Model builders and the makers of ready-to-run cars, boats and trainer aircraft need a standard-size analog radio-control servo: a small actuator that turns a horn to the angle a receiver commands. It is packed with radio sets and sold as a spare, so it must drop into existing trays and take existing horns and receivers. The buyer makes radio-control components on its own lines, with its own tooling; its finest gear hob is module 0.3.

The servo steers or moves a control surface in short bursts. It sees dust and vibration but not immersion. Users will stall it, on four cells or five.

| Need | Target or limit |
|---|---|
| Volume | 300,000 a year |
| Factory cost | at most US$4.50 with lead |
| Supply | 4.8 to 6 V; 3.6 W at stall on 4.8 V |
| Stall torque | 0.32 N m at 4.8 V |
| Stall to survive | 0.41 N m at 6 V, over the whole temperature range |
| Working load | 0.11 N m (1.1 kg at 10 mm) |
| Speed at 4.8 V | 286°/s, or 60° in 0.21 s |
| Travel | ±90°, with stops beyond |
| Free play at the horn | at most 1.5° |
| Temperature | −20 to 60 °C |
| Mass with lead | at most 50 g |
| Tray opening | 40.5 × 20.5 mm, tray up to 3 mm thick, fitted with the lead attached |
| Tray screws | 48 × 10 mm pattern; 4.7 mm holes, open at the ends by 3.5 mm |
| Output axis | on the long centre line, 10 mm from the pattern's middle |
| Depth below the tray's top face | at most 30 mm |
| Height above it, to the shaft's end | at most 18 mm |
| Horn | 23-tooth spline, 5.9 mm across, 4 mm long; 2.6 mm screw |
| Receiver | three 0.64 mm pins at 2.54 mm; pulse command, 1.5 ms neutral |

---

**Fitting the reduction into a 40.5 mm opening**

The tray opening fixes almost everything. I make the body 20 × 39.4 mm at the gear deck. Draft of 0.5° lets it grow to 20.35 × 39.75 mm at the lower seam, and that is what must pass 20.5 × 40.5 mm.

For 3.6 W at 4.8 V I can have a three-pole brushed motor, 17 mm across and 18 mm long, with 2.1 mN m and 0.75 A at stall. To reach 0.32 N m with 90% per greased mesh over four meshes, I need 0.32 / (0.0021 × 0.9⁴) = 232:1. Three equal stages, with one mesh fewer to lose torque, would need about 5.9:1 each. The last one, with 12 teeth of module 0.5, would then have a 71-tooth wheel about 36 mm across, and I have under 18 mm inside. So there are four stages: 10:50, 10:50, 10:35 and 12:32, or 233:1.

Laid out in a row, the centres would add up to 9 + 9 + 9 + 11 = 38 mm, before half a motor and half an output gear are added. I fold the train instead. The motor stands upright at y = −20, and the output is at y = 0. Gears 1 and 3 share a centre pin at y = −11, and gear 2 turns on a short pin directly above the motor shaft. A motor lying flat would save about a millimetre of depth and need a right-angle mesh. With 30 mm allowed below the tray's top face, upright is simpler.

The short pin needs something to stand on, just where the motor pinion turns. I put a hood over the pinion, open toward gear 1, and set the pin in its roof. Gear 2 becomes a bell that drops over the hood. Gears that pass over one another keep 0.45 mm between them.

**Where the torque goes**

The first two meshes use module 0.3, the buyer's finest hob. The loads rise quickly toward the output. At 0.41 N m the last mesh carries 0.41 / 0.008 = 51 N at the pitch circle, over a 5.1 mm face. A 15:40 pair of module 0.4 has the same centres and ratio, but its smaller teeth would raise the root stress by about a quarter. I keep module 0.5.

The cost aim rules out cut metal gears beyond the motor pinion, so the wheels are moulded. The pinion is hobbed brass, pressed onto the 1.5 mm motor shaft. Then come nylon, acetal, 30% glass-filled nylon and acetal again, so that neighbours differ. Gear 3 carries both heavy meshes and gets the glass. Its teeth are thinned to give the acetal teeth beside them more root. I estimate 28 to 33 MPa at the output teeth and 25 to 33 MPa at gear 2's pinion in a 6 V stall, both still to be tested. Acetal offers about 65 MPa at 23 °C, but only about 45 MPa at 60 °C.

The hot stall sets the width of these two meshes. With 4.1 mm at the output and 2.6 mm at gear 2's pinion, the stress would reach 41 and 46 MPa, and the pinion would have no margin left. Stripped teeth would leave a car or aircraft without steering, so the meshes are 5.1 and 3.6 mm wide. That costs 2 mm of height in the case. I spend it below the tabs, where the depth allows it, and keep the shaft's end low.

The centre pin is 1.2 mm thick and spans 10.15 mm between its bosses. As a point load in the middle, the output mesh's 57 N normal force gives 57 × 10.15 / 4 = 145 N mm. Over a section modulus of 0.17 mm³ that is about 850 MPa. The other mesh pushes close to the upper boss and adds little. The real load is spread along the bore, but this still calls for hardened steel, so I buy ground pins of 60 HRC.

Two ball races on the output would be the obvious upgrade, and the price aim decides against them. Running the shaft straight in the moulded case would be cheaper still, but would add the case's moulding tolerance to the horn's play. I use two sized, oil-filled bronze bearings. A 6 × 9 × 2 mm bush sits in the top case, and a 5.5 mm ring in the output gear turns on a hollow boss of the deck. Their middles are 11.35 mm apart. A stall through a 10 mm horn puts 41 N on the spline. With the mesh force added, the bush sees about 75 N, or 7 MPa on its 1.7 mm bearing length.

The horn screw cuts into the acetal shaft and reaches down through the bush, which swells the journal. I therefore make the journal 5.92 mm, with 0.08 mm of play before the screw goes home.

**Knowing the angle, and stopping**

A bought 5 kΩ potentiometer sits under the deck on the output axis. Its flatted shaft passes up through the hollow boss into the output gear. There, three crush ribs grip only its tip, so it turns without play while the bronze bearings take the side load. Reading the angle at an intermediate gear would leave the last mesh's backlash outside the control loop, which then couldn't correct it.

A lug on the output gear meets two blocks in the top case at ±95°. That is 5° past the commanded travel and well inside the potentiometer's 270°.

**Three shells and one lead**

The motor and potentiometer go in from below and the gears from above, so the case splits into a body with a gear deck, a top case and a bottom cover. All three are injection moulded in glass-filled nylon, which suits 300,000 a year. With a 17 mm motor in a 20 mm body, 1.5 mm is left on each side: 1.1 mm of wall and 0.4 mm of air. The mounting tabs belong to the top case, which also holds the output bush, so the bush's load reaches the tray without crossing a seam. The holes are open at their ends and need no slides in the tool. Four 2 × 28 mm tapping screws run from below through the cover and the body and reach 6.9 mm into the top case.

One board lies flat above the cover. Motor tags and potentiometer legs solder straight into it, which saves internal wires. A 14-pin servo chip compares the pulse with the potentiometer and drives a four-transistor bridge.

The three-wire lead leaves through a rubber grommet at the lower seam. The grommet's outer flange is only 0.7 mm thick, to let the servo tilt into its opening with the lead on. A heat-shrink sleeve covers a splice in the lead.

For assembly, I press in the short pin, slide gear 1 under the hood, and press the centre pin through it. The motor and its two screws follow, then the potentiometer, gear 2, the output gear, gear 3 and the top case. Four tall lips guide the top case before it reaches the pins. The board, grommet and cover close the bottom. Neutral is set on a trimmer just before the cover goes on, and the same four screws give access for service.

**Against the targets**

- Volume: not shown yet; apart from the circuit board, every piece made to drawing comes from a mould, a press, a die or, for the motor pinion, a bar machine and a hob, but cavities and line time for 300,000 a year must be worked out.
- Cost: not costed; parts and labour must be priced against US$4.50. Plain bearings, moulded gears and direct soldering serve it.
- Supply and power: 4.8 × 0.75 = 3.6 W in motor and bridge at stall, as asked; the board's running at 6 V is to be tested.
- Stall torque: slightly missed as it stands. The calculated 0.32 N m counts on the grease, which is to be tested, and on the full 4.8 V reaching the motor through the bridge. But 233:1 leaves nothing over for the bridge's own drop. The bridge needs low-drop MOSFETs, which the servo chip must be shown to drive, and the motor the same turns in slightly thicker wire, so that 0.75 A and 2.1 mN m remain at stall; the motor's maker must confirm it, and both may cost more.
- Stall at 6 V: by calculation the acetal teeth hold at 60 °C. The wide meshes bring the output teeth to 41 × 4.1 / 5.1 = 33 MPa and gear 2's pinion to 46 × 2.6 / 3.6 = 33 MPa at most, against 45 MPa. Gear 1's nylon pinion (8 N on a 1.5 mm face) and gear 3's teeth must still be worked out at that heat. There is no clutch or current limit, and a blow on the horn can also break teeth. Both stay open: the board needs a current limit, and the buyer must be asked about the clutch. How long teeth and winding last is still to be tested, as a 6 V stall adds about 5.6 W of heat inside the case.
- Working load: a third of stall; motor heating to be tested.
- Speed: slightly missed as it stands. I allow for drag bringing the motor from 13,000 to 11,300 rpm. That gives 48.4 rpm at the horn and 60° in 0.207 s with the full 4.8 V at the motor. Losing 0.1 V in the bridge makes it 0.212 s, which the MOSFETs and thicker wire must also make good; to be tested.
- Travel: the mechanism allows ±90°, with stops at ±95°. That the pulses command all of it depends on the board's timing values, so to be tested.
- Free play: the teeth account for about 0.5°. I estimate 1.2 to 1.3° with the bearings; to be tested at the tolerance limits, where up to 0.12 mm in the bearings and 0.09 mm on the centre pin predict 0.21 mm / 8 mm = 0.026 rad, or 1.5°, on top of the teeth's 0.5°. That makes 2.0°, a miss. Journal, hollow boss and gear 3's bore need narrower bands.
- Temperature: to be tested.
- Mass: about 46 g by estimate, against 50 g; to be weighed with the lead.
- Tray opening: to be tested. At nominal size the body has only 0.15 mm in all across the width, and almost nothing to spare along the length while it is tilted through a 3 mm tray. A 6 mm tray would need an opening of about 41 mm. The outline still needs a tolerance.
- Tray screws and output axis: met, with 48 × 10 mm, 4.7 mm holes open by 3.5 mm, and the axis on the centre line, 10 mm from the middle.
- Depth: met, 28.5 mm of 30 mm. Height: met, 15.5 mm of 18 mm.
- Horn: met, with 23 teeth, 5.9 mm across, 4.4 mm of spline for the 4 mm asked, and a 2.6 mm screw.
- Receiver: the plug fits three 0.64 mm pins at 2.54 mm. The servo chip's pin order and timing values are to be checked before the board is ordered. The lead is short, about 110 mm from case to plug, and some models will need an extension; the length is to be agreed with the buyer.
- Dust: lips and the grommet keep out the coarse part; nothing is sealed against water.
- Vibration: to be tested on screws and soldered joints; only the motor's screws have thread lock.

I have yet to put the low-drop bridge and its matching winding, the current limit, and the tolerances for free play and outline into the model that follows. All of them hold up its release: the stall torque, the 6 V stall, the speed, the free play and the tray opening are promised figures.

design.py (build123d, millimetres) builds the pieces and their assembly, and ends with product, the parts list, where each made piece names the folder of its shop programs. Its other words: bodies: what moves as one, the first standing still; joins: how the copies of a body hold; joints: a tree, each at 0 in the pose drawn; stops: copies that meet at the end of a range; couples: gears, screws, belts and cables; cables: drawn only; order: each copy with the way it comes from, and how far; show: about six seconds of the product at work; yearly: how many are made in a year; spec: the ratings, loads, sizes and flows of such a product; drives: what moves each axis; tools: tool points with their payload; tolerances: datums, sizes and fits that matter, by piece. Part 1 of 2:

FILE: design.py
"""Standard-size analog RC servo, type three moulded shells, four spur stages, potentiometer feedback."""
from math import acos, cos, pi, radians, sin, tan

from build123d import *


# The output axis is the z axis; the motor lies toward -y, and the lead leaves toward +y.
UP = (Align.CENTER, Align.CENTER, Align.MIN)
DRAFT = 0.5  # degrees, on all long walls
SHUT_OFF = 5  # degrees, where steel shuts on steel
LEAD_IN, INSIDE_R = 0.3, 0.4

# Case
CASE_W, CASE_L, CASE_H, CASE_R = 20, 39.4, 38, 1.2
CASE_Y = -10  # middle of the case
WALL, FLOOR_T = 1.1, 1
LOW_SEAM = 2.5
DECK_Z = 22.8  # gear deck and upper seam
DECK_T = 1.2
SEAM_EDGE = 0.15
LIP_T, LIP_H, LIP_PLAY = 0.9, 0.9, 0.05
SIDE_LIP_L, SIDE_LIP_PITCH, SIDE_LIP_H = 4.6, 26, 2.8  # they guide the top case before the pins reach it
DECK_RIB_L, DECK_RIB_H = 6.6, 0.9  # from the output axis
KEEPER_L = 4.1  # raised part of each deck rib, under the bearing ring
SCREW_PITCH = (15.8, 35.2)  # case screws
CASE_SCREW = (2, 28)
SCREW_SEAT, SCREW_CLEAR, SCREW_PILOT, POST_R = 1.7, 2.2, 1.6, 1.95

# Top case
TAB_Z, TAB_T, TAB_L, TAB_R = 28.5, 2.5, 54, 2.5
MOUNT_PITCH, MOUNT_D, MOUNT_MOUTH = (10, 48), 4.7, 3.5  # standard servo mounting pattern
MOUNT_SEAT_D, MOUNT_SEAT_H = 6.8, 0.15
RIB_W, RIB_L = 1.2, 3.4
LEDGE_Z, SHOULDER_Z, SHOULDER_IN = 33, 35, 0.75
CROWN_FOOT, CROWN_TOP = (17.7, 24.5), (16.7, 23)  # width, and length from the output axis
BOSS_FOOT_D, BOSS_TOP_D = 19.8, 19.2
CONE_D, CONE_TOP_D, CONE_Z, CONE_STEP = 15.8, 9.6, 39, 0.2
CONE_RISE = CONE_Z - CASE_H - 2 * CONE_STEP
COLLAR_D, COLLAR_Z = 7.4, 39.6
MARK_W, MARK_DEPTH, MARK_FROM, MARK_TO = 0.6, 0.2, 5.3, 7.4
EDGE_R = 0.25
LABEL_W, LABEL_L, LABEL_R, LABEL_T, LABEL_Y = 11.8, 8, 0.5, 0.1, -15.2
RECESS_W, RECESS_L, RECESS_H = 12.3, 8.7, 0.25
GROOVE_W, GROOVE_H, GROOVE_PITCH = 1.2, 0.2, 11.3
CROWN_ROOM_FOOT, CROWN_ROOM_TOP, CEILING_Z = (15.9, 24.1), (15, 22.5), 36.8
OUTPUT_ROOM_D = 17.5  # round the output gear

# Gear train
CENTRE_Y, MOTOR_Y = -11, -20
# Module, teeth of pinion and wheel, and pressure angle
STAGES = [(0.3, 10, 50, 20), (0.3, 10, 50, 25), (0.4, 10, 35, 20), (0.5, 12, 32, 25)]
# In modules: profile shift and thickening (both plus on the pinion, minus on the wheel), the pinion's addendum, and backlash.
# The acetal teeth are thickened at the cost of their glass-filled mates
TOOTH_FORMS = [(0.4, 0.1, 1, 0.2), (0.2, 0.2, 1.1, 0.15), (0.4, 0.15, 1.05, 0.1), (0.1, -0.2, 0.9, 0.1)]
ROOT_ROOM = 0.25  # in modules, under the tips of the mate
PIN_D, PIN_PRESS, PIN_SLIP, PIN_PLAY = 1.2, 0.04, 0.01, 0.03  # tight in the middle case, a push fit in the top case, play in the gears
SOCKET_D, SOCKET_RIB_R = 1.3, 0.2  # in the middle case; three crush ribs in it grip the pin and spare the boss
CENTRE_PIN_Z, CENTRE_PIN_L = 21.7, 14
SHORT_PIN_Z, SHORT_PIN_L = 26.1, 11
PIN_BOSS_D, PIN_END_ROOM = 3.4, 0.15
END_PLAY = 0.2  # of each stack of gears
GEAR_GAP = 0.45  # between gears that pass over each other
GEAR1_FACE, GEAR2_FACE, GEAR3_FACE, OUTPUT_FACE = 1, 1.5, 3.6, 5.1  # in mesh; the last two are set by a 6 V stall at 60 C
GEAR1_Z, GEAR1_RECESS = DECK_Z + 0.3, (PIN_BOSS_D + 0.6, 0.4)  # the centre pin's boss reaches up into gear 1
GEAR2_Z = GEAR1_Z + GEAR1_FACE + GEAR_GAP
GEAR3_Z = GEAR2_Z + GEAR2_FACE + GEAR_GAP
GEAR3_PINION = OUTPUT_FACE + GEAR_GAP
GEAR1_H, GEAR2_H = GEAR3_Z - GEAR1_Z, GEAR3_Z + GEAR3_PINION + GEAR3_FACE - GEAR2_Z  # gear 2's pinion spans all of gear 3's wheel
BELL_D, BELL_SEAT, BELL_T = 7.6, 4.2, 1  # inside of gear 2
SHROUD_D = 6.2
GEAR3_WEB, GEAR3_DISH_D = 1.4, 8.4
PINION_Z, PINION_H, PINION_BORE = 23, 2, 1.48  # tight on the motor's h6 shaft
WELL_D, WELL_H, GEAR1_WELL_R, GEAR2_WELL_R = 2.2, 0.5, 4.2, 5.5  # a well round each gate keeps its scar off the running face
HOOD_D, HOOD_ROOM_Z, HOOD_Z, HOOD_CUT = 7, 25.3, 26.3, 0.8

# Output shaft
SPLINE_D, SPLINE_ROOT_D, SPLINE_TEETH, SHAFT_TOP = 5.9, 5.3, 23, 44
SHAFT_STEP_D, HUB_D = 6.9, 12.6
OUTPUT_Z, OUTPUT_TOP = GEAR3_Z - 0.4, GEAR3_Z + OUTPUT_FACE  # its teeth start below gear 3's
CORING_D, CORING_H = 11.8, 1.8
RING_Z, RING_BORE, RING_D, RING_H, RING_PRESS = GEAR2_Z, 5.5, 8.6, 2.6, 0.1  # pressed into the output gear
BUSH_Z, BUSH_BORE, BUSH_D, BUSH_H, BUSH_PRESS = 36.2, 6, 9, 2, 0.08  # pressed into the top case
BEARING_EDGE, BEARING_LAND = 0.15, 0.15  # chamfer and flat, as sintered
SIZING = 0.1  # what sizing opens each bearing's bore by
RUN_PLAY = 0.04  # in ring and bush
SCREW_SWELL = 0.04  # room in the bush, since the horn screw widens the journal when it is driven home
JOURNAL_D, SPIGOT_D = BUSH_BORE - RUN_PLAY - SCREW_SWELL, RING_BORE - RUN_PLAY  # the shaft, and the deck's hollow boss
BUSH_SEAT_Z, BUSH_BOSS_D = BUSH_Z + BUSH_H, BUSH_D + 2
LUG_W, LUG_R, LUG_H = 3.6, 7, 2.4  # its width at the axis
STOP_FROM, STOP_L, STOP_CORE = 5, 3.5, (1.5, 1.2)
TRAVEL, OVERTRAVEL = 90, 5  # degrees each way as commanded, and from there to the stops
HORN_SCREW, HORN_HEAD, HORN_SCREW_Z = (2.6, 10), (5.7, 1.8), 48.6
HORN_PILOT_D, HORN_PILOT_L = 2.2, 12  # at its mouth
WASHER = (3.2, 7, 0.5)

# Motor, potentiometer and board
MOTOR_Z = DECK_Z - DECK_T  # underside of the deck, where the motor seats
MOTOR_D, MOTOR_L, MOTOR_SHAFT_D, MOTOR_BOSS_D, MOTOR_BOSS_H = 17, 18, 1.5, 5, 1.2
CAN_T, CAN_FACE_T, MAGNET_T, MAGNET_Z, AIR_GAP = 0.6, 1.2, 1.9, (-13, -3), 0.25
MOTOR_SCREW, MOTOR_SCREW_PITCH, MOTOR_THREAD_L, MOTOR_TAG_PITCH = (1.6, 3), 11, 1.8, 12
MOTOR_ROOM_D = MOTOR_D + 0.5
POT_W, POT_H, POT_GAP, POT_PILOT_D, POT_PILOT_H = 11, 5, 0.2, 4, 1.2
POT_SHAFT_D, POT_FLAT, POT_SHAFT_TOP = 3, 0.7, 30.8  # the flat is measured from the axis
KEY_PLAY, KEY_RIB_R, KEY_RIB_H, KEY_RIB_PITCH, KEY_BITE = 0.1, 0.3, 1.7, 1.6, 0.04  # crush ribs in the output gear's socket
POT_EAR_Y, POT_EAR_T, POT_SCREW = -7.8, 1.2, (2, 6)
POT_LEG_X, POT_LEG_PITCH = 6.2, 2.5
MOTOR_PLAY, POT_PLAY = 0.01, 0.03  # of their pilots in the deck
POT_REAR_Z = MOTOR_Z - POT_GAP - POT_H
PARTITION_Y, PARTITION_H = -10.8, 8
BOARD_Z, BOARD_T, BOARD_W, BOARD_FRONT, BOARD_BACK = LOW_SEAM + 0.1, 0.8, 17.6, -27.4, 7.5
BOARD_NOTCH, BOARD_NOTCH_R, BOARD_HOLE_D = (5.6, 15.3), 1.5, 5.6  # corner cuts from the middle of the case; motor bearing hole
BOARD_RIB, BOARD_RIB_Y = (2, 1.2), (-8, 3.8)
LEAD_PAD_X, LEAD_PAD_Y, LEAD_PAD_PITCH = 1.6, 1, 2
CHIP_AT, CHIP_PINS, CHIP_PITCH, CHIP_ROWS = (3.6, -2), 14, 1.27, 2.54  # on the board; the servo chip's ZIP-14 package
TAG_HOLE_D, LEG_HOLE_D, LEAD_HOLE_D, TAG_END_Z = 1.5, 1, 0.8, BOARD_Z - 0.8

# Lead, grommet and plug
WIRE_D, LEAD_Z = 1.3, 4.1
NOTCH_W, NOTCH_H = 6, 2.7
GROMMET_W, SNOUT = 7.6, (2.8, 4.8)  # the snout's height and length
# Height and thickness; the outer flange is low, so that the servo tilts into a 40.5 mm cut-out in a 3 mm tray
INNER_FLANGE, OUTER_FLANGE = (3.8, 1), (3.1, 0.7)
GROMMET_PINCH = 0.4  # the notch squeezes the neck onto the lead
PLUG_W, PLUG_T, PLUG_L, PLUG_PITCH = 8, 2.8, 13.5, 2.54  # 2.54 mm receiver plug for 0.64 mm square pins
PLUG_GRIP = (8.8, 3.6, 4.5)
CONTACT_W, CONTACT_L, CONTACT_Z, CRIMP_L = 1.7, 10.5, 2, 4
LATCH_Z, LATCH_WINDOW = 7, (1.4, 1.7)
TONGUE_FROM, TONGUE_GROOVE = 2, 0.5
PLUG_AT, PLUG_LIE = (68.6, -1.9, 3.5), (181, 38, 90)
LEAD_PATH = [  # middle of the red wire; heading, rise and roll of the ribbon
    ((0, 16, LEAD_Z), (90, 0, 0)), ((2.2, 20.6, 3.8), (45, -5, -35)), ((7, 21.6, 3.2), (-15, -8, -75)),
    ((14, 18.6, 2.4), (-24, -3, -85)), ((19, 17.2, 2.2), (0, 0, -70)), ((24, 18.6, 2.1), (28, 0, -55)),
    ((29, 21.7, 2), (30, 0, -35)), ((34.5, 24.2, 2), (14, 0, -15)), ((40, 24.1, 1.8), (-6, 0, 0)),
    ((46, 22.9, 1.8), (-10, 0, 0)), ((52, 21.8, 1.8), (-16, 0, 0)), ((58, 19.5, 1.8), (-23, 0, 0)),
    ((64, 16.6, 1.8), (-28, 0, 0)), ((69.5, 13.4, 1.8), (-40, 0, 0)), ((73.8, 8.2, 1.8), (-56, 0, 15)),
    ((76.8, 2.2, 2), (-82, 0, 50)), ((73.4, -1.8, 2.05), (-172, 0, 88))]
SLEEVE_FROM, SLEEVE_WIDTHS, SLEEVE_T, SLEEVE_WALL = 8, (5.4, 6.4, 5.2, 6, 5.6, 5), 3.6, 0.35

SCREW_SPOTS = [(sx * SCREW_PITCH[0] / 2, CASE_Y + sy * SCREW_PITCH[1] / 2) for sx in (-1, 1) for sy in (-1, 1)]
MOUNT_SPOTS = [(sx * MOUNT_PITCH[0] / 2, CASE_Y + sy * MOUNT_PITCH[1] / 2) for sx in (-1, 1) for sy in (-1, 1)]
CHIP_SPOTS = [(CHIP_AT[0] + (k % 2 - 0.5) * CHIP_ROWS, CHIP_AT[1] + ((CHIP_PINS - 1) / 2 - k) * CHIP_PITCH) for k in range(CHIP_PINS)]
PINS = [  # y, its two ends, and the faces between which its gears run
    (CENTRE_Y, CENTRE_PIN_Z, CENTRE_PIN_Z + CENTRE_PIN_L, GEAR1_Z + GEAR1_RECESS[1], GEAR3_Z + GEAR3_PINION + GEAR3_WEB + END_PLAY),
    (MOTOR_Y, SHORT_PIN_Z, SHORT_PIN_Z + SHORT_PIN_L, GEAR2_Z + BELL_SEAT, GEAR2_Z + GEAR2_H + END_PLAY)]
END_Y = CASE_Y + CASE_L / 2
SPREAD = (DECK_Z - LOW_SEAM) * tan(radians(DRAFT))  # what the draft adds at the lower seam


def level(z):
    return Plane.XY.offset(z)


def outline(z, inset=0.0):
    """The plan of the case at height z, drawn in by inset."""
    with BuildSketch(level(z)) as plan:
        with Locations((0, CASE_Y)):
            RectangleRounded(CASE_W - 2 * inset, CASE_L - 2 * inset, max(CASE_R - inset, 0.5))
    return plan.sketch


def pad(z, width, length, x=0.0, y=0.0, radius=0.0):
    """A rectangle at height z."""
    with BuildSketch(level(z)) as plan:
        with Locations((x, y)):
            RectangleRounded(width, length, radius) if radius else Rectangle(width, length)
    return plan.sketch


def disc(z, d, x=0.0, y=0.0):
    """A circle at height z."""
    with BuildSketch(level(z)) as plan:
        with Locations((x, y)):
            Circle(d / 2)
    return plan.sketch


def turned(*points):
    """Half a section (radius, z), to be revolved about z."""
    with BuildSketch(Plane.XZ) as half:
        Polygon(*points, align=None)
    return half.sketch


def corner_post(z, x, y, radius):
    """A screw post that fills its corner of the case."""
    out = 3
    return pad(z, 2 * radius + out, 2 * radius + out, x + out / 2 * (1 if x > 0 else -1), y + out / 2 * (1 if y > CASE_Y else -1), radius)


def teeth(z, module, count, pressure_angle, shift, thicker, addendum, dedendum, first):
    """An involute spur gear at height z, with a tooth at the angle first, and round roots."""
    angle, pitch = radians(pressure_angle), module * count / 2
    base, tip, root = pitch * cos(angle), pitch + module * (addendum + shift), pitch - module * (dedendum - shift)
    involute = lambda a: tan(a) - a
    half = lambda r: (pi / 2 + 2 * shift * tan(angle) + thicker) / count + involute(angle) - involute(acos(min(base / r, 1)))
    low = max(base, root + 0.35 * module)
    radii = [low + (tip - low) * f for f in (0, 0.12, 0.35, 0.65, 1)]
    at = lambda r, a: (r * cos(a), r * sin(a))
    with BuildSketch(level(z)) as gear:
        with BuildLine():
            for k in range(count):
                a, step = radians(first) + 2 * pi * k / count, 2 * pi / count
                Spline(*[at(r, a - half(r)) for r in radii])
                ThreePointArc(at(tip, a - half(tip)), at(tip, a), at(tip, a + half(tip)))
                Spline(*[at(r, a + half(r)) for r in reversed(radii)])
                ThreePointArc(at(low, a + half(low)), at(root, a + step / 2), at(low, a + step - half(low)))
        make_face()
    return gear.sketch


def pinion(z, stage, toward):
    """The pinion of a stage, with a tooth toward its wheel."""
    module, count, _, angle = STAGES[stage]
    shift, thicker, addendum, backlash = TOOTH_FORMS[stage]
    return teeth(z, module, count, angle, shift, thicker - backlash / 2, addendum, 1 + ROOT_ROOM, toward)


def wheel(z, stage, toward):
    """The wheel of a stage, with a gap toward its pinion."""
    module, _, count, angle = STAGES[stage]
    shift, thicker, addendum, backlash = TOOTH_FORMS[stage]
    return teeth(z, module, count, angle, -shift, -thicker - backlash / 2, 1, addendum + ROOT_ROOM, toward + 180 / count)


def flatted(z, d, flat):
    """The D section of the potentiometer's shaft."""
    with BuildSketch(level(z)) as section:
        Circle(d / 2)
        with Locations((0, flat + d / 2)):
            Rectangle(d, d, mode=Mode.SUBTRACT)
    return section.sketch


def crown(z, width, length):
    """The raised deck's plan, from the output axis to its sloping end."""
    with BuildSketch(level(z)) as plan:
        Rectangle(width, length, align=(Align.CENTER, Align.MAX))
        fillet(plan.vertices().group_by(Axis.Y)[0], 0.5)
    return plan.sketch


def gear_room():
    """The inside of the top case."""
    low_z, high_z = LEDGE_Z - WALL, SHOULDER_Z - WALL
    with BuildPart() as room:
        extrude(outline(DECK_Z, WALL), low_z - DECK_Z, taper=DRAFT)
        fillet(room.faces().sort_by(Axis.Z)[-1].edges(), INSIDE_R)
        extrude(outline(low_z, WALL + SHOULDER_IN), high_z - low_z, taper=2)
        fillet(room.faces().sort_by(Axis.Z)[-1].edges(), INSIDE_R / 2)
        loft([crown(high_z - 0.5, *CROWN_ROOM_FOOT), crown(CEILING_Z, *CROWN_ROOM_TOP)])
        extrude(disc(DECK_Z, OUTPUT_ROOM_D), CEILING_Z - DECK_Z, taper=DRAFT)
        fillet(room.faces().sort_by(Axis.Z)[-1].edges(), INSIDE_R)
        # The ceiling follows the cone, which keeps the wall even
        inner, outer = BUSH_BOSS_D / 2 + 0.1, CONE_D / 2 - 0.4
        revolve(turned((inner, CEILING_Z), (outer, CEILING_Z), (outer - 0.2, CEILING_Z + CONE_RISE / 2), (inner + 0.2, CEILING_Z + CONE_RISE)), Axis.Z)
        # Screw posts
        for x, y in SCREW_SPOTS:
            extrude(corner_post(high_z, x, y, POST_R), DECK_Z - high_z, taper=DRAFT, mode=Mode.SUBTRACT)
        # Bosses for the two pins and for the bush
        for y, _, _, _, face in PINS:
            extrude(disc(CEILING_Z, PIN_BOSS_D, y=y), face - CEILING_Z, taper=1, mode=Mode.SUBTRACT)
        extrude(disc(CEILING_Z, BUSH_BOSS_D), BUSH_Z + 0.1 - CEILING_Z, taper=2, mode=Mode.SUBTRACT)
        # Two cored blocks stop the output gear's lug
        stop_z, stop_w, stop_y = OUTPUT_TOP + GEAR_GAP, CASE_W / 2 - STOP_FROM, -(LUG_W + STOP_L) / 2
        for side in (-1, 1):
            extrude(pad(stop_z, stop_w, STOP_L, side * (STOP_FROM + stop_w / 2), stop_y), CASE_H - stop_z, taper=-DRAFT, mode=Mode.SUBTRACT)
            core = pad(CEILING_Z, *STOP_CORE, side * (STOP_FROM + WALL + STOP_CORE[0] / 2), stop_y, INSIDE_R)
            extrude(core, stop_z - CEILING_Z, taper=-1)
    return room.part


def make_top_case():
    tab_top = TAB_Z + TAB_T
    with BuildPart() as case:
        # Ledge, shoulder, raised deck and round boss
        extrude(outline(TAB_Z), LEDGE_Z - TAB_Z, taper=DRAFT)
        fillet(case.faces().sort_by(Axis.Z)[-1].edges(), EDGE_R)
        extrude(outline(LEDGE_Z, SHOULDER_IN), SHOULDER_Z - LEDGE_Z, taper=4)
        fillet(case.faces().sort_by(Axis.Z)[-1].edges(), EDGE_R / 2)
        loft([crown(SHOULDER_Z, *CROWN_FOOT), crown(CASE_H, *CROWN_TOP)])
        revolve(turned((0, LEDGE_Z - 1), (BOSS_FOOT_D / 2, LEDGE_Z - 1), (BOSS_TOP_D / 2, CASE_H), (0, CASE_H)), Axis.Z)
        extrude(outline(TAB_Z), COLLAR_Z - TAB_Z, taper=DRAFT, mode=Mode.INTERSECT)
        fillet(case.faces().sort_by(Axis.Z)[-1].edges(), EDGE_R)
        # Shallow cone, flat ring and collar
        revolve(turned((0, CASE_H), (CONE_D / 2, CASE_H), (CONE_D / 2 - 0.05, CASE_H + CONE_STEP), (CONE_TOP_D / 2 + 0.05, CONE_Z - CONE_STEP),
                       (CONE_TOP_D / 2, CONE_Z), (COLLAR_D / 2, CONE_Z), (COLLAR_D / 2 - 0.1, COLLAR_Z), (0, COLLAR_Z)), Axis.Z)
        # Skirt
        extrude(outline(TAB_Z), DECK_Z - TAB_Z, taper=DRAFT)
        chamfer(case.faces().sort_by(Axis.Z)[0].edges(), SEAM_EDGE)
        # Mounting tabs with their ribs, open holes and seats
        extrude(pad(TAB_Z, CASE_W, TAB_L, y=CASE_Y, radius=TAB_R), TAB_T, taper=DRAFT)
        for way in (-1, 1):
            root = CASE_Y + way * (CASE_L / 2 - 0.3)
            loft([pad(tab_top, RIB_W, RIB_L + 0.3, y=root + way * (RIB_L + 0.3) / 2), pad(LEDGE_Z - 0.2, RIB_W - 0.2, 0.3, y=root + way * 0.15)])
        for x, y in MOUNT_SPOTS:
            with BuildSketch(level(TAB_Z), mode=Mode.PRIVATE) as keyhole:
                with Locations((x, y)):
                    Circle(MOUNT_D / 2)
                    Rectangle(MOUNT_MOUTH, MOUNT_D, align=(Align.CENTER, Align.MIN if y > CASE_Y else Align.MAX))
            extrude(keyhole.sketch, TAB_T, mode=Mode.SUBTRACT)
            with Locations((x, y, tab_top - MOUNT_SEAT_H)):
                Cone(MOUNT_SEAT_D / 2 - MOUNT_SEAT_H, MOUNT_SEAT_D / 2, MOUNT_SEAT_H, align=UP, mode=Mode.SUBTRACT)
        # Label recess between two grooves
        extrude(pad(CASE_H, RECESS_W, RECESS_L, y=LABEL_Y, radius=0.4), -RECESS_H, mode=Mode.SUBTRACT)
        for way in (-1, 1):
            extrude(pad(CASE_H, RECESS_W, GROOVE_W, y=LABEL_Y + way * GROOVE_PITCH / 2, radius=0.2), -GROOVE_H, mode=Mode.SUBTRACT)
        # Index marks at neutral and at each quarter turn
        on_cone = lambda r: CONE_Z - CONE_STEP - CONE_RISE * (2 * r - CONE_TOP_D) / (CONE_D - CONE_TOP_D) - MARK_DEPTH
        mark = turned((MARK_FROM, on_cone(MARK_FROM)), (MARK_TO, on_cone(MARK_TO)), (MARK_TO, CONE_Z), (MARK_FROM, CONE_Z))
        for turn in range(0, 360, 90):
            extrude(mark.rotate(Axis.Z, turn), MARK_W / 2, both=True, mode=Mode.SUBTRACT)
        # Inside
        add(gear_room(), mode=Mode.SUBTRACT)
        bore, seat, mouth = BUSH_BORE / 2 + 0.15, (BUSH_D - BUSH_PRESS) / 2, BUSH_Z + 0.1
        revolve(turned((0, mouth), (seat + LEAD_IN / 2, mouth), (seat, mouth + LEAD_IN), (seat, BUSH_SEAT_Z),
                       (bore, BUSH_SEAT_Z), (bore, COLLAR_Z), (0, COLLAR_Z)), Axis.Z, mode=Mode.SUBTRACT)
        for (y, _, tip, _, face), funnel in zip(PINS, (0.5, 0.2)):
            r, floor = (PIN_D + PIN_SLIP) / 2, tip + PIN_END_ROOM
            extrude(disc(face, 2 * r, y=y), floor - face, mode=Mode.SUBTRACT)
            with Locations((0, y, face)):
                Cone(r + funnel, r - funnel, 2 * funnel, align=UP, mode=Mode.SUBTRACT)
        for x, y in SCREW_SPOTS:
            pilot_top = SCREW_SEAT + CASE_SCREW[1] + 0.6
            extrude(disc(DECK_Z, SCREW_PILOT, x, y), pilot_top - DECK_Z, taper=DRAFT, mode=Mode.SUBTRACT)
            extrude(disc(pilot_top, 1, x, y), SHOULDER_Z - WALL - pilot_top, taper=3, mode=Mode.SUBTRACT)
            with Locations((x, y, DECK_Z)):
                Cone(SCREW_CLEAR / 2, SCREW_PILOT / 2 - 0.1, 0.5, align=UP, mode=Mode.SUBTRACT)
    return case.part


def motor_room():
    """The inside of the middle case, up to the gear deck."""
    depth = MOTOR_Z - LOW_SEAM
    board_top = BOARD_Z + BOARD_T
    with BuildPart() as room:
        extrude(outline(LOW_SEAM, WALL - SPREAD), depth, taper=DRAFT)
        fillet(room.faces().sort_by(Axis.Z)[-1].edges(), INSIDE_R)
        for x, y in SCREW_SPOTS:
            extrude(corner_post(MOTOR_Z, x, y, POST_R + SPREAD), -depth, taper=DRAFT, mode=Mode.SUBTRACT)
        # Partition, and the boss for the potentiometer's screw
        extrude(pad(MOTOR_Z, CASE_W, WALL, y=PARTITION_Y), -PARTITION_H, taper=DRAFT, mode=Mode.SUBTRACT)
        boss_l = POT_EAR_Y + POST_R - PARTITION_Y
        extrude(pad(MOTOR_Z, 2 * POST_R, boss_l, y=PARTITION_Y + boss_l / 2, radius=0.3), POT_REAR_Z - MOTOR_Z, taper=DRAFT, mode=Mode.SUBTRACT)
        # The motor hangs free of end wall and partition
        extrude(disc(MOTOR_Z, MOTOR_ROOM_D, y=MOTOR_Y), -depth, taper=-DRAFT)
        # A wedge beside the motor's chamfer backs the centre pin's socket
        wall = MOTOR_Y + MOTOR_ROOM_D / 2
        loft([pad(MOTOR_Z, PIN_BOSS_D, 1.2, y=wall), pad(MOTOR_Z - 0.8, PIN_BOSS_D - 0.1, 0.1, y=wall + 0.3)], mode=Mode.SUBTRACT)
        # Four ribs that the board lies against
        for y in BOARD_RIB_Y:
            for side in (-1, 1):
                extrude(pad(MOTOR_Z, *BOARD_RIB, side * (CASE_W / 2 - WALL), y), board_top - MOTOR_Z, taper=DRAFT, mode=Mode.SUBTRACT)
    return room.part


def notch_plan():
    """The cable notch at the lower seam; it narrows upward."""
    return pad(LOW_SEAM, NOTCH_W, 6, y=END_Y)


def pinion_room():
    """The motor's pilot hole, and the room for its pinion under the hood."""
    r = (MOTOR_BOSS_D + MOTOR_PLAY) / 2
    narrow = r - (HOOD_ROOM_Z - DECK_Z) * tan(radians(SHUT_OFF))
    with BuildPart() as room:
        revolve(turned((0, MOTOR_Z), (r + LEAD_IN, MOTOR_Z), (r, MOTOR_Z + LEAD_IN), (r, DECK_Z), (narrow, HOOD_ROOM_Z), (0, HOOD_ROOM_Z)), Axis.Z)
    return room.part.moved(Location((0, MOTOR_Y))), 2 * narrow


def make_middle_case():
    hood_room, roof_d = pinion_room()
    spigot_top, gear2_seat = RING_Z + RING_H, GEAR2_Z + BELL_SEAT
    waist_z = (LOW_SEAM + DECK_Z) / 2
    with BuildPart() as case:
        extrude(outline(LOW_SEAM, -SPREAD), DECK_Z - LOW_SEAM, taper=DRAFT)
        chamfer(case.edges().group_by(Axis.Z)[0] + case.edges().group_by(Axis.Z)[-1], SEAM_EDGE)
        add(motor_room(), mode=Mode.SUBTRACT)
        extrude(notch_plan(), NOTCH_H, taper=SHUT_OFF, mode=Mode.SUBTRACT)
        # Hood over the motor pinion, open toward gear 1, with the boss for the short pin
        with BuildSketch(level(DECK_Z), mode=Mode.PRIVATE) as hood:
            with Locations((0, MOTOR_Y)):
                Circle(HOOD_D / 2)
            with Locations((0, MOTOR_Y + HOOD_CUT)):
                Rectangle(HOOD_D, HOOD_D, align=(Align.CENTER, Align.MIN), mode=Mode.SUBTRACT)
        extrude(hood.sketch, HOOD_Z - DECK_Z, taper=1)
        extrude(disc(HOOD_ROOM_Z, roof_d, y=MOTOR_Y), HOOD_Z - HOOD_ROOM_Z, taper=SHUT_OFF)
        extrude(disc(HOOD_Z, PIN_BOSS_D, y=MOTOR_Y), gear2_seat - HOOD_Z, taper=1)
        add(hood_room, mode=Mode.SUBTRACT)
        # Boss for the centre pin, and the sockets that both pins are pressed into
        extrude(disc(DECK_Z, PIN_BOSS_D, y=CENTRE_Y), GEAR1_Z + GEAR1_RECESS[1] - DECK_Z, taper=5)
        for y, floor, _, mouth, _ in PINS:
            with BuildSketch(level(floor), mode=Mode.PRIVATE) as socket:
                with Locations((0, y)):
                    Circle(SOCKET_D / 2)
                    with PolarLocations((PIN_D - PIN_PRESS) / 2 + SOCKET_RIB_R, 3, start_angle=90):
                        Circle(SOCKET_RIB_R, mode=Mode.SUBTRACT)
            extrude(socket.sketch, mouth - floor, mode=Mode.SUBTRACT)
            with Locations((0, y, mouth - LEAD_IN)):
                Cone(PIN_D / 2 - 0.1, SOCKET_D / 2 + 0.1, LEAD_IN, align=UP, mode=Mode.SUBTRACT)
        # Hollow boss for the output gear; three ribs brace it and keep the bearing ring in its seat
        r, bore, pilot = SPIGOT_D / 2, POT_SHAFT_D / 2 + 0.15, (POT_PILOT_D + POT_PLAY) / 2
        revolve(turned((0, DECK_Z), (r + LEAD_IN, DECK_Z), (r + 0.02, DECK_Z + LEAD_IN), (r, RING_Z - 0.2), (r, spigot_top - LEAD_IN),
                       (r - LEAD_IN, spigot_top), (0, spigot_top)), Axis.Z)
        for length, height in ((DECK_RIB_L, DECK_RIB_H), (KEEPER_L, RING_Z - 0.3 - DECK_Z)):
            extrude(pad(DECK_Z, 2 * length, LIP_T), height, taper=1)
            extrude(pad(DECK_Z, LIP_T, length, y=length / 2), height, taper=1)
        revolve(turned((0, MOTOR_Z), (pilot + LEAD_IN, MOTOR_Z), (pilot, MOTOR_Z + LEAD_IN), (pilot, MOTOR_Z + POT_PILOT_H),
                       (bore + 0.06, MOTOR_Z + POT_PILOT_H), (bore, spigot_top), (0, spigot_top)), Axis.Z, mode=Mode.SUBTRACT)
        # Lips that locate the top case
        lip_in = WALL + LIP_PLAY + LIP_T / 2
        for way in (-1, 1):
            extrude(pad(DECK_Z, SCREW_PITCH[0] - 2 * POST_R - 0.6, LIP_T, y=CASE_Y + way * (CASE_L / 2 - lip_in)), LIP_H, taper=3)
            for side in (-1, 1):
                extrude(pad(DECK_Z, LIP_T, SIDE_LIP_L, side * (CASE_W / 2 - lip_in), CASE_Y + way * SIDE_LIP_PITCH / 2), SIDE_LIP_H, taper=1)
        lip_tops = case.edges().filter_by_position(Axis.Z, DECK_Z + SIDE_LIP_H - 0.01, DECK_Z + SIDE_LIP_H + 0.01).filter_by(Axis.Y).group_by(Axis.X)
        chamfer(lip_tops[0] + lip_tops[-1], LEAD_IN)
        # Screw holes
        for x, y in SCREW_SPOTS:
            for end in (LOW_SEAM, DECK_Z):
                extrude(disc(end, SCREW_CLEAR + SPREAD, x, y), waist_z - end, taper=DRAFT, mode=Mode.SUBTRACT)
        for side in (-1, 1):
            extrude(disc(MOTOR_Z, MOTOR_SCREW[0] + 0.2, side * MOTOR_SCREW_PITCH / 2, MOTOR_Y), DECK_T, mode=Mode.SUBTRACT)
        extrude(disc(POT_REAR_Z, SCREW_PILOT, y=POT_EAR_Y), POT_SCREW[1] - POT_EAR_T + 0.6, taper=DRAFT, mode=Mode.SUBTRACT)
    return case.part


def make_bottom_cover():
    recess_r = CASE_SCREW[0] + 0.1
    with BuildPart() as cover:
        extrude(outline(LOW_SEAM, -SPREAD), -LOW_SEAM, taper=1)
        fillet(cover.faces().sort_by(Axis.Z)[0].edges(), 0.6)
        chamfer(cover.faces().sort_by(Axis.Z)[-1].edges(), SEAM_EDGE)
        # Room for the board's parts; the rim lies just under the board's edges
        with BuildSketch(level(LOW_SEAM), mode=Mode.PRIVATE) as room:
            with Locations((0, CASE_Y)):
                Rectangle(BOARD_W - 0.8, SCREW_PITCH[1] - 2 * recess_r - 2)
                Rectangle(SCREW_PITCH[0] - 2 * recess_r - 2, CASE_L - 2 * (WALL + LIP_PLAY + LIP_T - SPREAD))
            corners = room.vertices().sort_by_distance((0, CASE_Y, 0))
            fillet(corners[4:], 0.5)
            fillet(room.vertices().sort_by_distance((0, CASE_Y, 0))[:4], 2.5)
        extrude(room.sketch, FLOOR_T - LOW_SEAM, mode=Mode.SUBTRACT)
        fillet(cover.edges().filter_by_position(Axis.Z, FLOOR_T - 0.01, FLOOR_T + 0.01), INSIDE_R)
        # Lips that locate it in the middle case
        lip_x, lip_y = SCREW_PITCH[0] / 2 - POST_R - 2 * LIP_PLAY, CASE_L / 2 + SPREAD - WALL - LIP_PLAY - LIP_T / 2
        extrude(pad(LOW_SEAM, 2 * lip_x, LIP_T, y=CASE_Y - lip_y), LIP_H, taper=3)
        short = lip_x - GROMMET_W / 2 - 0.3
        for side in (-1, 1):
            extrude(pad(LOW_SEAM, short, LIP_T, side * (lip_x - short / 2), CASE_Y + lip_y), LIP_H, taper=3)
        # The screw heads lie in open corners
        for x, y in SCREW_SPOTS:
            extrude(corner_post(SCREW_SEAT, x, y, recess_r), -SCREW_SEAT, taper=-1, mode=Mode.SUBTRACT)
            extrude(disc(SCREW_SEAT, SCREW_CLEAR, x, y), LOW_SEAM - SCREW_SEAT, mode=Mode.SUBTRACT)
    return cover.part


def pin_bore(z0, z1):
    """The running bore of a compound gear, with a lead-in at each end."""
    r = (PIN_D + PIN_PLAY) / 2
    return turned((0, z0), (r + 0.1, z0), (r, z0 + LEAD_IN), (r, z1 - LEAD_IN), (r + 0.1, z1), (0, z1))


def make_gear_1():
    with BuildPart() as gear:
        extrude(wheel(0, 0, 270), GEAR1_FACE)
        extrude(pinion(GEAR1_FACE, 1, 270), GEAR1_H - GEAR1_FACE)
        extrude(disc(0, GEAR1_RECESS[0]), GEAR1_RECESS[1], taper=20, mode=Mode.SUBTRACT)
        revolve(pin_bore(GEAR1_RECESS[1], GEAR1_H), Axis.Z, mode=Mode.SUBTRACT)
        extrude(disc(0, WELL_D, GEAR1_WELL_R), WELL_H, taper=20, mode=Mode.SUBTRACT)
    return gear.part


def make_gear_2():
    r, top = BELL_D / 2, BELL_SEAT + BELL_T
    with BuildPart() as gear:
        extrude(wheel(0, 1, 90), GEAR2_FACE)
        revolve(turned((0, GEAR2_FACE), (r + BELL_T + 0.05, GEAR2_FACE), (r + BELL_T - 0.1, top - 0.5), (r + BELL_T - 0.6, top), (0, top)), Axis.Z)
        # A shroud backs the pinion's teeth up to just under gear 3
        shroud_top = GEAR2_H - GEAR3_FACE - GEAR_GAP
        extrude(disc(top, SHROUD_D), shroud_top - top, taper=10)
        extrude(pinion(shroud_top, 2, 90), GEAR2_H - shroud_top)
        revolve(turned((0, 0), (r + 0.05, 0), (r - 0.05, BELL_SEAT - 0.3), (r - 0.35, BELL_SEAT), (0, BELL_SEAT)), Axis.Z, mode=Mode.SUBTRACT)
        revolve(pin_bore(BELL_SEAT, GEAR2_H), Axis.Z, mode=Mode.SUBTRACT)
        extrude(disc(0, WELL_D, GEAR2_WELL_R), WELL_H, taper=20, mode=Mode.SUBTRACT)
    return gear.part


def make_gear_3():
    web_top = GEAR3_PINION + GEAR3_WEB
    with BuildPart() as gear:
        extrude(pinion(0, 3, 90), GEAR3_PINION)
        extrude(wheel(GEAR3_PINION, 2, 270), GEAR3_FACE)
        extrude(disc(GEAR3_PINION + GEAR3_FACE, GEAR3_DISH_D), GEAR3_WEB - GEAR3_FACE, taper=10, mode=Mode.SUBTRACT)
        fillet(gear.edges().filter_by(GeomType.CIRCLE).filter_by_position(Axis.Z, web_top - 0.01, web_top + 0.01), INSIDE_R)
        revolve(pin_bore(0, web_top), Axis.Z, mode=Mode.SUBTRACT)
    return gear.part


def make_output_gear():
    step_z, ring_top = BUSH_Z - END_PLAY, RING_Z + RING_H
    web_z, seat, socket_top = OUTPUT_TOP - CORING_H, (RING_D - RING_PRESS) / 2, POT_SHAFT_TOP + 0.4
    with BuildPart() as gear:
        # Spline, with a lead-in for the horn
        with BuildSketch(level(COLLAR_Z), mode=Mode.PRIVATE) as spline:
            flank = [(SPLINE_ROOT_D, -0.42), (SPLINE_D, -0.12), (SPLINE_D, 0.12), (SPLINE_ROOT_D, 0.42)]
            Polygon(*[(d / 2 * cos(2 * pi * (k + f) / SPLINE_TEETH), d / 2 * sin(2 * pi * (k + f) / SPLINE_TEETH)) for k in range(SPLINE_TEETH) for d, f in flank], align=None)
        extrude(spline.sketch, SHAFT_TOP - COLLAR_Z)
        revolve(turned((SPLINE_D / 2 - 0.2, SHAFT_TOP), (SPLINE_D / 2 + 0.1, SHAFT_TOP - 0.3), (SPLINE_D / 2 + 0.1, SHAFT_TOP)), Axis.Z, mode=Mode.SUBTRACT)
        # Hub, teeth, dished web, thrust step and journal
        extrude(disc(OUTPUT_Z, HUB_D), RING_Z - OUTPUT_Z, taper=2)
        extrude(wheel(OUTPUT_Z, 3, 270), OUTPUT_TOP - OUTPUT_Z)
        extrude(disc(OUTPUT_TOP, CORING_D), -CORING_H, taper=10, mode=Mode.SUBTRACT)
        revolve(turned((0, web_z), (SHAFT_STEP_D / 2 + 0.08, web_z), (SHAFT_STEP_D / 2, step_z), (JOURNAL_D / 2, step_z),
                       (JOURNAL_D / 2, COLLAR_Z), (0, COLLAR_Z)), Axis.Z)
        fillet(gear.edges().filter_by_position(Axis.Z, web_z - 0.01, web_z + 0.01), INSIDE_R)
        # The lug narrows outward by the overtravel, so that it meets each block flat
        with BuildSketch(level(web_z), mode=Mode.PRIVATE) as lug:
            Trapezoid(LUG_W / cos(radians(OVERTRAVEL)), LUG_R, 90 - OVERTRAVEL, align=(Align.CENTER, Align.MIN))
        extrude(lug.sketch, CORING_H + LUG_H, taper=DRAFT)
        # Ring seat, potentiometer socket and screw pilot
        revolve(turned((0, RING_Z), (seat + 0.15, RING_Z), (seat, RING_Z + LEAD_IN), (seat, ring_top), (0, ring_top)), Axis.Z, mode=Mode.SUBTRACT)
        extrude(flatted(ring_top, POT_SHAFT_D + 2 * KEY_PLAY, POT_FLAT + KEY_PLAY), socket_top - ring_top, mode=Mode.SUBTRACT)
        with Locations((0, 0, ring_top)):
            Cone(POT_SHAFT_D / 2 + LEAD_IN, POT_FLAT, LEAD_IN, align=UP, mode=Mode.SUBTRACT)
        # Three crush ribs hold only the tip of the potentiometer's shaft: it turns without play, and is free to lean
        back = KEY_RIB_R - KEY_BITE
        with Locations(*[(x, y, socket_top - KEY_RIB_H) for x, y in ((-KEY_RIB_PITCH / 2, POT_FLAT + back), (KEY_RIB_PITCH / 2, POT_FLAT + back), (0, -POT_SHAFT_D / 2 - back))]):
            Cylinder(KEY_RIB_R, KEY_RIB_H, align=UP)
            with Locations((0, 0, -LEAD_IN)):
                Cone(KEY_RIB_R / 3, KEY_RIB_R, LEAD_IN, align=UP)
        extrude(disc(SHAFT_TOP, HORN_PILOT_D), -HORN_PILOT_L, taper=DRAFT, mode=Mode.SUBTRACT)
        with Locations((0, 0, SHAFT_TOP - 0.5)):
            Cone(HORN_PILOT_D / 2 - 0.1, HORN_SCREW[0] / 2 + 0.05, 0.5, align=UP, mode=Mode.SUBTRACT)
    return gear.part


def bearing_section(bore, outside, height):
    """Half a sintered bearing, as sized."""
    inner, outer, edge, land = bore / 2, outside / 2, BEARING_EDGE, BEARING_LAND
    mouth = inner + land - SIZING / 2
    return turned((inner, edge), (mouth, edge), (mouth + edge, 0), (outer - land - edge, 0), (outer - land, edge), (outer, edge),
                  (outer, height - edge), (outer - land, height - edge), (outer - land - edge, height), (mouth + edge, height),
                  (mouth, height - edge), (inner, height - edge))


def make_bearing_ring():
    with BuildPart() as ring:
        revolve(bearing_section(RING_BORE, RING_D, RING_H), Axis.Z)
    return ring.part


def make_output_bush():
    with BuildPart() as bush:
        revolve(bearing_section(BUSH_BORE, BUSH_D, BUSH_H), Axis.Z)
    return bush.part


def make_motor_pinion():
    with BuildPart() as gear:
        extrude(pinion(0, 0, 0), PINION_H)
        r = PINION_BORE / 2
        revolve(turned((0, 0), (r, 0), (r, PINION_H - 0.2), (r + 0.2, PINION_H), (0, PINION_H)), Axis.Z, mode=Mode.SUBTRACT)
    return gear.part


def make_grommet():
    """Built about the lead, which runs along y; the groove takes the end wall."""
    outer_y = END_Y + SPREAD
    inner_y, seat = outer_y - WALL - 0.05, LOW_SEAM - LEAD_Z
    neck_w, neck_h = NOTCH_W + GROMMET_PINCH, NOTCH_H + GROMMET_PINCH
    top_w = neck_w - 2 * neck_h * tan(radians(SHUT_OFF))
    across = lambda y: Plane.XZ.offset(-y)
    with BuildPart() as grommet:
        with BuildSketch(across(inner_y)):
            Polygon((-neck_w / 2, seat), (neck_w / 2, seat), (top_w / 2, seat + neck_h), (-top_w / 2, seat + neck_h), align=None)
        extrude(amount=inner_y - outer_y)
        for y, way, (height, thickness) in ((inner_y, 1, INNER_FLANGE), (outer_y, -1, OUTER_FLANGE)):
            with BuildSketch(across(y)):
                with Locations((0, seat + height / 2)):
                    RectangleRounded(GROMMET_W, height, 0.5)
            extrude(amount=way * thickness)
        with BuildSketch(across(outer_y + OUTER_FLANGE[1])):
            RectangleRounded(NOTCH_W, SNOUT[0], 0.8)
        extrude(amount=-SNOUT[1], taper=1)
        with BuildSketch(across(inner_y - INNER_FLANGE[1])):
            SlotOverall(3 * WIRE_D, WIRE_D)
        extrude(amount=-(INNER_FLANGE[1] + outer_y - inner_y + OUTER_FLANGE[1] + SNOUT[1]), mode=Mode.SUBTRACT)
    return grommet.part


def board_outline():
    """The board's edge, with notches for the screw posts."""
    with BuildSketch() as edge:
        with Locations((0, CASE_Y)):
            Rectangle(BOARD_W, 2 * BOARD_NOTCH[1])
        with Locations((0, (BOARD_FRONT + BOARD_BACK) / 2)):
            Rectangle(2 * BOARD_NOTCH[0], BOARD_BACK - BOARD_FRONT)
        fillet(edge.vertices().sort_by_distance((0, CASE_Y, 0))[4:], 0.4)
        fillet(edge.vertices().sort_by_distance((0, CASE_Y, 0))[:4], BOARD_NOTCH_R)
    return edge.sketch


def make_board():
    """Its flat parts face the bottom cover, so it is fitted turned over about y; the servo chip stands on its back."""
    with BuildPart() as board:
        extrude(board_outline(), BOARD_T)
        with BuildSketch():
            with Locations((0, MOTOR_Y)):
                Circle(BOARD_HOLE_D / 2)
                with GridLocations(MOTOR_TAG_PITCH, 1, 2, 1):
                    Circle(TAG_HOLE_D / 2)
            with Locations((-POT_LEG_X, 0)), GridLocations(1, POT_LEG_PITCH, 1, 3):
                Circle(LEG_HOLE_D / 2)
            with Locations((-LEAD_PAD_X, LEAD_PAD_Y)), GridLocations(LEAD_PAD_PITCH, 1, 3, 1):
                Circle(LEAD_HOLE_D / 2)
            with Locations(*CHIP_SPOTS):
                Circle(LEAD_HOLE_D / 2)
        extrude(amount=BOARD_T, mode=Mode.SUBTRACT)
    return board.part


def make_label():
    with BuildPart() as label:
        extrude(pad(0, LABEL_W, LABEL_L, radius=LABEL_R), LABEL_T)
    return label.part


# Bought pieces

def make_motor():
    """Can, magnet, end cap and tags; the front face is z = 0."""
    r, boss, shaft = MOTOR_D / 2, MOTOR_BOSS_D / 2, MOTOR_SHAFT_D / 2 + 0.02
    can, magnet = r - CAN_T, r - CAN_T - MAGNET_T
    with BuildPart() as motor:
        revolve(turned((shaft, MOTOR_BOSS_H), (boss - 0.3, MOTOR_BOSS_H), (boss, MOTOR_BOSS_H - 0.3), (boss, 0), (r - 0.5, 0), (r, -0.5), (r, -MOTOR_L), (boss, -MOTOR_L),
                       (boss, -MOTOR_L - 1.3), (boss - 0.3, -MOTOR_L - 1.6), (0, -MOTOR_L - 1.6), (0, -MOTOR_L - 1), (shaft, -MOTOR_L - 1), (shaft, -MOTOR_L + 1),
                       (can, -MOTOR_L + 1), (can, MAGNET_Z[0]), (magnet, MAGNET_Z[0]), (magnet, MAGNET_Z[1]), (can, MAGNET_Z[1]),
                       (can, -CAN_FACE_T), (shaft, -CAN_FACE_T)), Axis.Z)
        for side in (-1, 1):
            extrude(disc(0, MOTOR_SCREW[0] + 1, side * MOTOR_SCREW_PITCH / 2), -MOTOR_THREAD_L)
            extrude(disc(0, MOTOR_SCREW[0], side * MOTOR_SCREW_PITCH / 2), -MOTOR_THREAD_L, mode=Mode.SUBTRACT)
            extrude(pad(-MOTOR_L, 0.3, 1.2, side * MOTOR_TAG_PITCH / 2), TAG_END_Z - MOTOR_Z + MOTOR_L)
    return motor.part


def make_motor_rotor():
    """Shaft, three-pole armature and commutator."""
    r = MOTOR_D / 2 - CAN_T - MAGNET_T - AIR_GAP
    with BuildPart() as rotor:
        with BuildSketch(level(MAGNET_Z[0] + 1)):
            Circle(r)
            with PolarLocations(r, 3):
                Rectangle(r, 1.2, mode=Mode.SUBTRACT)
        extrude(amount=MAGNET_Z[1] - MAGNET_Z[0] - 2)
        shaft, tip = MOTOR_SHAFT_D / 2, PINION_Z + PINION_H - MOTOR_Z
        revolve(turned((0, -MOTOR_L - 1), (shaft, -MOTOR_L - 1), (shaft, -16.5), (1.6, -16.5), (1.6, -13.5), (4.2, -13.5), (4.2, -2.5), (1.4, -2.5), (1.4, -1.3),
                       (shaft, -1.3), (shaft, tip - 0.15), (shaft - 0.15, tip), (0, tip)), Axis.Z)
    return rotor.part


def make_potentiometer():
    """Housing with pilot, fixing ear and three legs; the front face is z = 0."""
    leg_end = TAG_END_Z - POT_REAR_Z - POT_H
    with BuildPart() as pot:
        extrude(pad(0, POT_W, POT_W, radius=1), -POT_H)
        extrude(disc(0, POT_PILOT_D), POT_PILOT_H)
        extrude(pad(-POT_H, 2 * POST_R, 6.5, y=POT_EAR_Y + 1.2, radius=1.5), -POT_EAR_T)
        extrude(disc(-POT_H, SCREW_CLEAR, y=POT_EAR_Y), -POT_EAR_T, mode=Mode.SUBTRACT)
        for k in (-1, 0, 1):
            extrude(pad(-3, POT_LEG_X + 0.15 - POT_W / 2, 0.8, (POT_LEG_X + 0.15 + POT_W / 2) / 2, k * POT_LEG_PITCH), -0.3)
            extrude(pad(-3, 0.3, 0.8, POT_LEG_X, k * POT_LEG_PITCH), leg_end + 3)
        revolve(turned((0, -3.2), (4.6, -3.2), (4.6, -1.4), (POT_SHAFT_D / 2 + 0.03, -1.4), (POT_SHAFT_D / 2 + 0.03, POT_PILOT_H), (0, POT_PILOT_H)), Axis.Z, mode=Mode.SUBTRACT)
    return pot.part


def make_potentiometer_shaft():
    """Wiper disc and flatted shaft."""
    face_z = POT_REAR_Z + POT_H
    top, r = POT_SHAFT_TOP - face_z, POT_SHAFT_D / 2
    with BuildPart() as shaft:
        revolve(turned((0, -3.15), (4.4, -3.15), (4.4, -1.45), (r, -1.45), (r, top - 0.3), (r - 0.3, top), (0, top)), Axis.Z)
        extrude(pad(top, POT_SHAFT_D, POT_SHAFT_D, y=POT_FLAT + r), RING_Z + RING_H - 0.5 - POT_SHAFT_TOP, mode=Mode.SUBTRACT)
    return shaft.part


def screw(d, length, head_d, head_h, rim, point):
    """A cross-head screw with a domed head; the shank points to -z."""
    with BuildPart() as part:
        with BuildSketch(Plane.XZ):
            with BuildLine():
                Polyline((0, head_h), (0, -length), (0.1 * d if point else 0.38 * d, -length), (d / 2, -length + (0.8 if point else 0.12) * d), (d / 2, 0), (head_d / 2, 0), (head_d / 2, rim))
                TangentArc((0, head_h), (head_d / 2, rim), tangent=(1, 0))
            make_face()
        revolve(axis=Axis.Z)
        wing, width = 0.31 * head_d, 0.13 * head_d
        for turn in (45, 135):
            extrude(turned((-wing, head_h), (-width / 2, 0.15 * head_h), (width / 2, 0.15 * head_h), (wing, head_h)).rotate(Axis.Z, turn), width / 2, both=True, mode=Mode.SUBTRACT)
    return part.part


def make_case_screw():
    return screw(*CASE_SCREW, 3.8, 1.66, 0.9, True)


def make_potentiometer_screw():
    return screw(*POT_SCREW, 3.8, 1.66, 0.9, True)


def make_motor_screw():
    return screw(*MOTOR_SCREW, 3.2, 1.3, 0.55, False)

def make_horn_screw():
    return screw(*HORN_SCREW, *HORN_HEAD, 0.5, False)


def make_horn_washer():
    with BuildPart() as washer:
        extrude(disc(0, WASHER[1]), WASHER[2])
        extrude(disc(0, WASHER[0]), WASHER[2], mode=Mode.SUBTRACT)
    return washer.part


def dowel(length):
    with BuildPart() as pin:
        extrude(disc(0, PIN_D), length)
        chamfer(pin.edges().filter_by(GeomType.CIRCLE), PIN_D / 10)
    return pin.part


def make_centre_pin():
    return dowel(CENTRE_PIN_L)


def make_short_pin():
    return dowel(SHORT_PIN_L)


def make_plug():
    """The wires enter at z = 0; two bevelled edges key it in the receiver."""
    with BuildPart() as plug:
        extrude(pad(0, PLUG_W, PLUG_T), PLUG_L)
        chamfer(plug.edges().filter_by(Axis.Z).group_by(Axis.Y)[-1], 0.6)
        extrude(pad(0, PLUG_GRIP[0], PLUG_GRIP[1], radius=0.4), PLUG_GRIP[2])
        loft([pad(PLUG_GRIP[2], PLUG_GRIP[0], PLUG_GRIP[1], radius=0.4), pad(PLUG_GRIP[2] + 1, PLUG_W - 1, PLUG_T - 0.2, radius=0.4)])
        for k in (-1, 0, 1):
            x = k * PLUG_PITCH
            extrude(pad(0, CONTACT_W + 0.1, CONTACT_W + 0.1, x), CONTACT_Z + CONTACT_L, mode=Mode.SUBTRACT)
            extrude(pad(PLUG_L, 1.2, 1.2, x), CONTACT_Z + CONTACT_L - PLUG_L, taper=12, mode=Mode.SUBTRACT)
            extrude(pad(LATCH_Z, LATCH_WINDOW[0], 1, x, -PLUG_T / 2), LATCH_WINDOW[1], mode=Mode.SUBTRACT)
        for side in (-1, 1):
            extrude(pad(PLUG_L, 0.5, 0.4, side * PLUG_PITCH / 2, PLUG_T / 2), -7, mode=Mode.SUBTRACT)
            # Grooves between the latch tongues, and a finger groove in each edge of the grip
            extrude(pad(TONGUE_FROM, TONGUE_GROOVE, 1.4, side * PLUG_PITCH / 2, -PLUG_GRIP[1] / 2), LATCH_Z - TONGUE_FROM, mode=Mode.SUBTRACT)
            extrude(pad(TONGUE_FROM, 0.4, TONGUE_GROOVE, side * PLUG_GRIP[0] / 2), PLUG_GRIP[2] - TONGUE_FROM, mode=Mode.SUBTRACT)
    return plug.part


def make_contact():
    """Crimp barrel, box socket and latch."""
    with BuildPart() as contact:
        box_z = CRIMP_L + 0.5
        extrude(disc(0, CONTACT_W), box_z)
        extrude(pad(box_z, CONTACT_W, CONTACT_W), CONTACT_L - box_z)
        extrude(disc(0, WIRE_D), CRIMP_L, mode=Mode.SUBTRACT)
        extrude(pad(CONTACT_L, 0.64, 0.64), -5.5, mode=Mode.SUBTRACT)
        latch_z = LATCH_Z - CONTACT_Z + 0.05
        loft([pad(latch_z, 0.8, 0.5, y=-CONTACT_W / 2 - 0.15), pad(latch_z + 1.6, 0.8, 0.1, y=-CONTACT_W / 2 + 0.05)])
    return contact.part


def ribbon(at, lie):
    """A place on the lead: z along it, x across it toward the black wire."""
    heading, rise, roll = map(radians, lie)
    along = Vector(cos(heading) * cos(rise), sin(heading) * cos(rise), sin(rise))
    left = Vector(-sin(heading), cos(heading), 0)
    return Plane(at, x_dir=left * cos(roll) + along.cross(left) * sin(roll), z_dir=along)


def make_sleeve():
    """Shrunk over a splice in the lead."""
    def skin(wall):
        sections = []
        for (at, lie), width in zip(LEAD_PATH[SLEEVE_FROM:], SLEEVE_WIDTHS):
            with BuildSketch(ribbon(Vector(at) - Vector(LEAD_PATH[SLEEVE_FROM][0]), lie)) as section:
                Ellipse(width / 2 - wall, SLEEVE_T / 2 - wall)
            sections.append(section.sketch)
        return sections
    with BuildPart() as sleeve:
        loft(skin(0))
        loft(skin(SLEEVE_WALL), mode=Mode.SUBTRACT)
    return sleeve.part


def wire(side, colour):
    """One wire of the lead, from its pad on the board to its contact; side is 1 for ground, 0 for supply, -1 for signal."""
    stop = lambda plane, across, along=0: ["case", list(plane.from_local_coords((side * across, 0, along))), list(plane.z_dir)]
    leaving = lambda x, y: ribbon((x, y, LEAD_Z), (90, 0, 0))
    plug = ribbon(PLUG_AT, PLUG_LIE)
    return {"d": WIRE_D, "finish": colour, "through": [
        stop(leaving(LEAD_PAD_X, LEAD_PAD_Y), LEAD_PAD_PITCH), stop(leaving(0, END_Y - WALL - INNER_FLANGE[1]), WIRE_D),
        *[stop(ribbon(*place), WIRE_D) for place in LEAD_PATH], stop(plug, PLUG_PITCH), stop(plug, PLUG_PITCH, CONTACT_Z + CRIMP_L)]}


if __name__ == "__main__":
    case_screw, motor_screw, contact = make_case_screw(), make_motor_screw(), make_contact()
    plug_place = ribbon(PLUG_AT, PLUG_LIE).location
    assembly = Compound(children=[
        Location((0, 0, 0)) * make_middle_case(),  # Middle case-1
        Location((0, 0, 0)) * make_top_case(),  # Top case-1
        Location((0, 0, 0)) * make_bottom_cover(),  # Bottom cover-1
        *[Location((x, y, SCREW_SEAT), (180, 0, 0)) * case_screw for x, y in SCREW_SPOTS],  # Case screw
        Location((0, LABEL_Y, CASE_H - RECESS_H)) * make_label(),  # Label-1
        Location((0, MOTOR_Y, MOTOR_Z)) * make_motor(),  # Motor-1
        Location((0, MOTOR_Y, MOTOR_Z)) * make_motor_rotor(),  # Motor rotor-1
        *[Location((side * MOTOR_SCREW_PITCH / 2, MOTOR_Y, DECK_Z)) * motor_screw for side in (-1, 1)],  # Motor screw, thread lock
        Location((0, MOTOR_Y, PINION_Z + PINION_H), (180, 0, -90)) * make_motor_pinion(),  # Motor pinion-1
        Location((0, CENTRE_Y, CENTRE_PIN_Z)) * make_centre_pin(),  # Centre pin-1
        Location((0, MOTOR_Y, SHORT_PIN_Z)) * make_short_pin(),  # Short pin-1
        Location((0, CENTRE_Y, GEAR1_Z)) * make_gear_1(),  # Gear 1-1
        Location((0, MOTOR_Y, GEAR2_Z)) * make_gear_2(),  # Gear 2-1
        Location((0, CENTRE_Y, GEAR3_Z)) * make_gear_3(),  # Gear 3-1
        Location((0, 0, 0)) * make_output_gear(),  # Output gear-1
        Location((0, 0, RING_Z)) * make_bearing_ring(),  # Bearing ring-1
        Location((0, 0, BUSH_Z)) * make_output_bush(),  # Output bush-1
        Location((0, 0, SHAFT_TOP)) * make_horn_washer(),  # Horn washer-1
        Location((0, 0, HORN_SCREW_Z)) * make_horn_screw(),  # Horn screw-1
        Location((0, 0, POT_REAR_Z + POT_H)) * make_potentiometer(),  # Potentiometer-1
        Location((0, 0, POT_REAR_Z + POT_H)) * make_potentiometer_shaft(),  # Potentiometer shaft-1
        Location((0, POT_EAR_Y, POT_REAR_Z - POT_EAR_T), (180, 0, 0)) * make_potentiometer_screw(),  # Potentiometer screw-1
        Location((0, 0, BOARD_Z + BOARD_T), (0, 180, 0)) * make_board(),  # Board-1
        Location((0, 0, LEAD_Z)) * make_grommet(),  # Grommet-1
        Location(LEAD_PATH[SLEEVE_FROM][0]) * make_sleeve(),  # Sleeve-1
        plug_place * make_plug(),  # Plug-1
        *[plug_place * Location((k * PLUG_PITCH, 0, CONTACT_Z)) * contact for k in (-1, 0, 1)],  # Contact
    ])

BLACK, WHITE = "#2b2e33 plastic", "#eeeeea plastic"
MOTOR = "brushed DC motor, three poles, 17 x 18 mm, 4.8 V, 13000 rpm and 0.07 A free, 2.1 mN m and 0.75 A at stall"
POT = "servo potentiometer 5 kOhm linear, 11 mm, 270 degrees, 3 mm flatted shaft"
AT_DECK = lambda y: {"type": "hinge", "on": "case", "at": [0, y, DECK_Z], "axis": [0, 0, 1]}
RATIO = lambda stage: -STAGES[stage][2] / STAGES[stage][1]
ABOVE, BELOW = [0, 0, 1], [0, 0, -1]
# A thin coat, 0.15 g in all, goes on at the steps that name it; it is not drawn
GREASE = "plastic-safe synthetic gear grease, NLGI 2, -40 to 120 C"
BORE_BAND, SOCKET_BAND, PUSH_BAND, JOURNAL_BAND, AXIS_ZONE = [-0.015, 0.05], [-0.035, 0.03], [-0.02, 0.045], [-0.07, 0.01], 0.11
product = {
    "name": "Standard analog RC servo",
    "yearly": 300000,
    "pieces": {
        "Middle case": {"folder": "middle_case", "material": "PA6-GF30", "finish": BLACK},
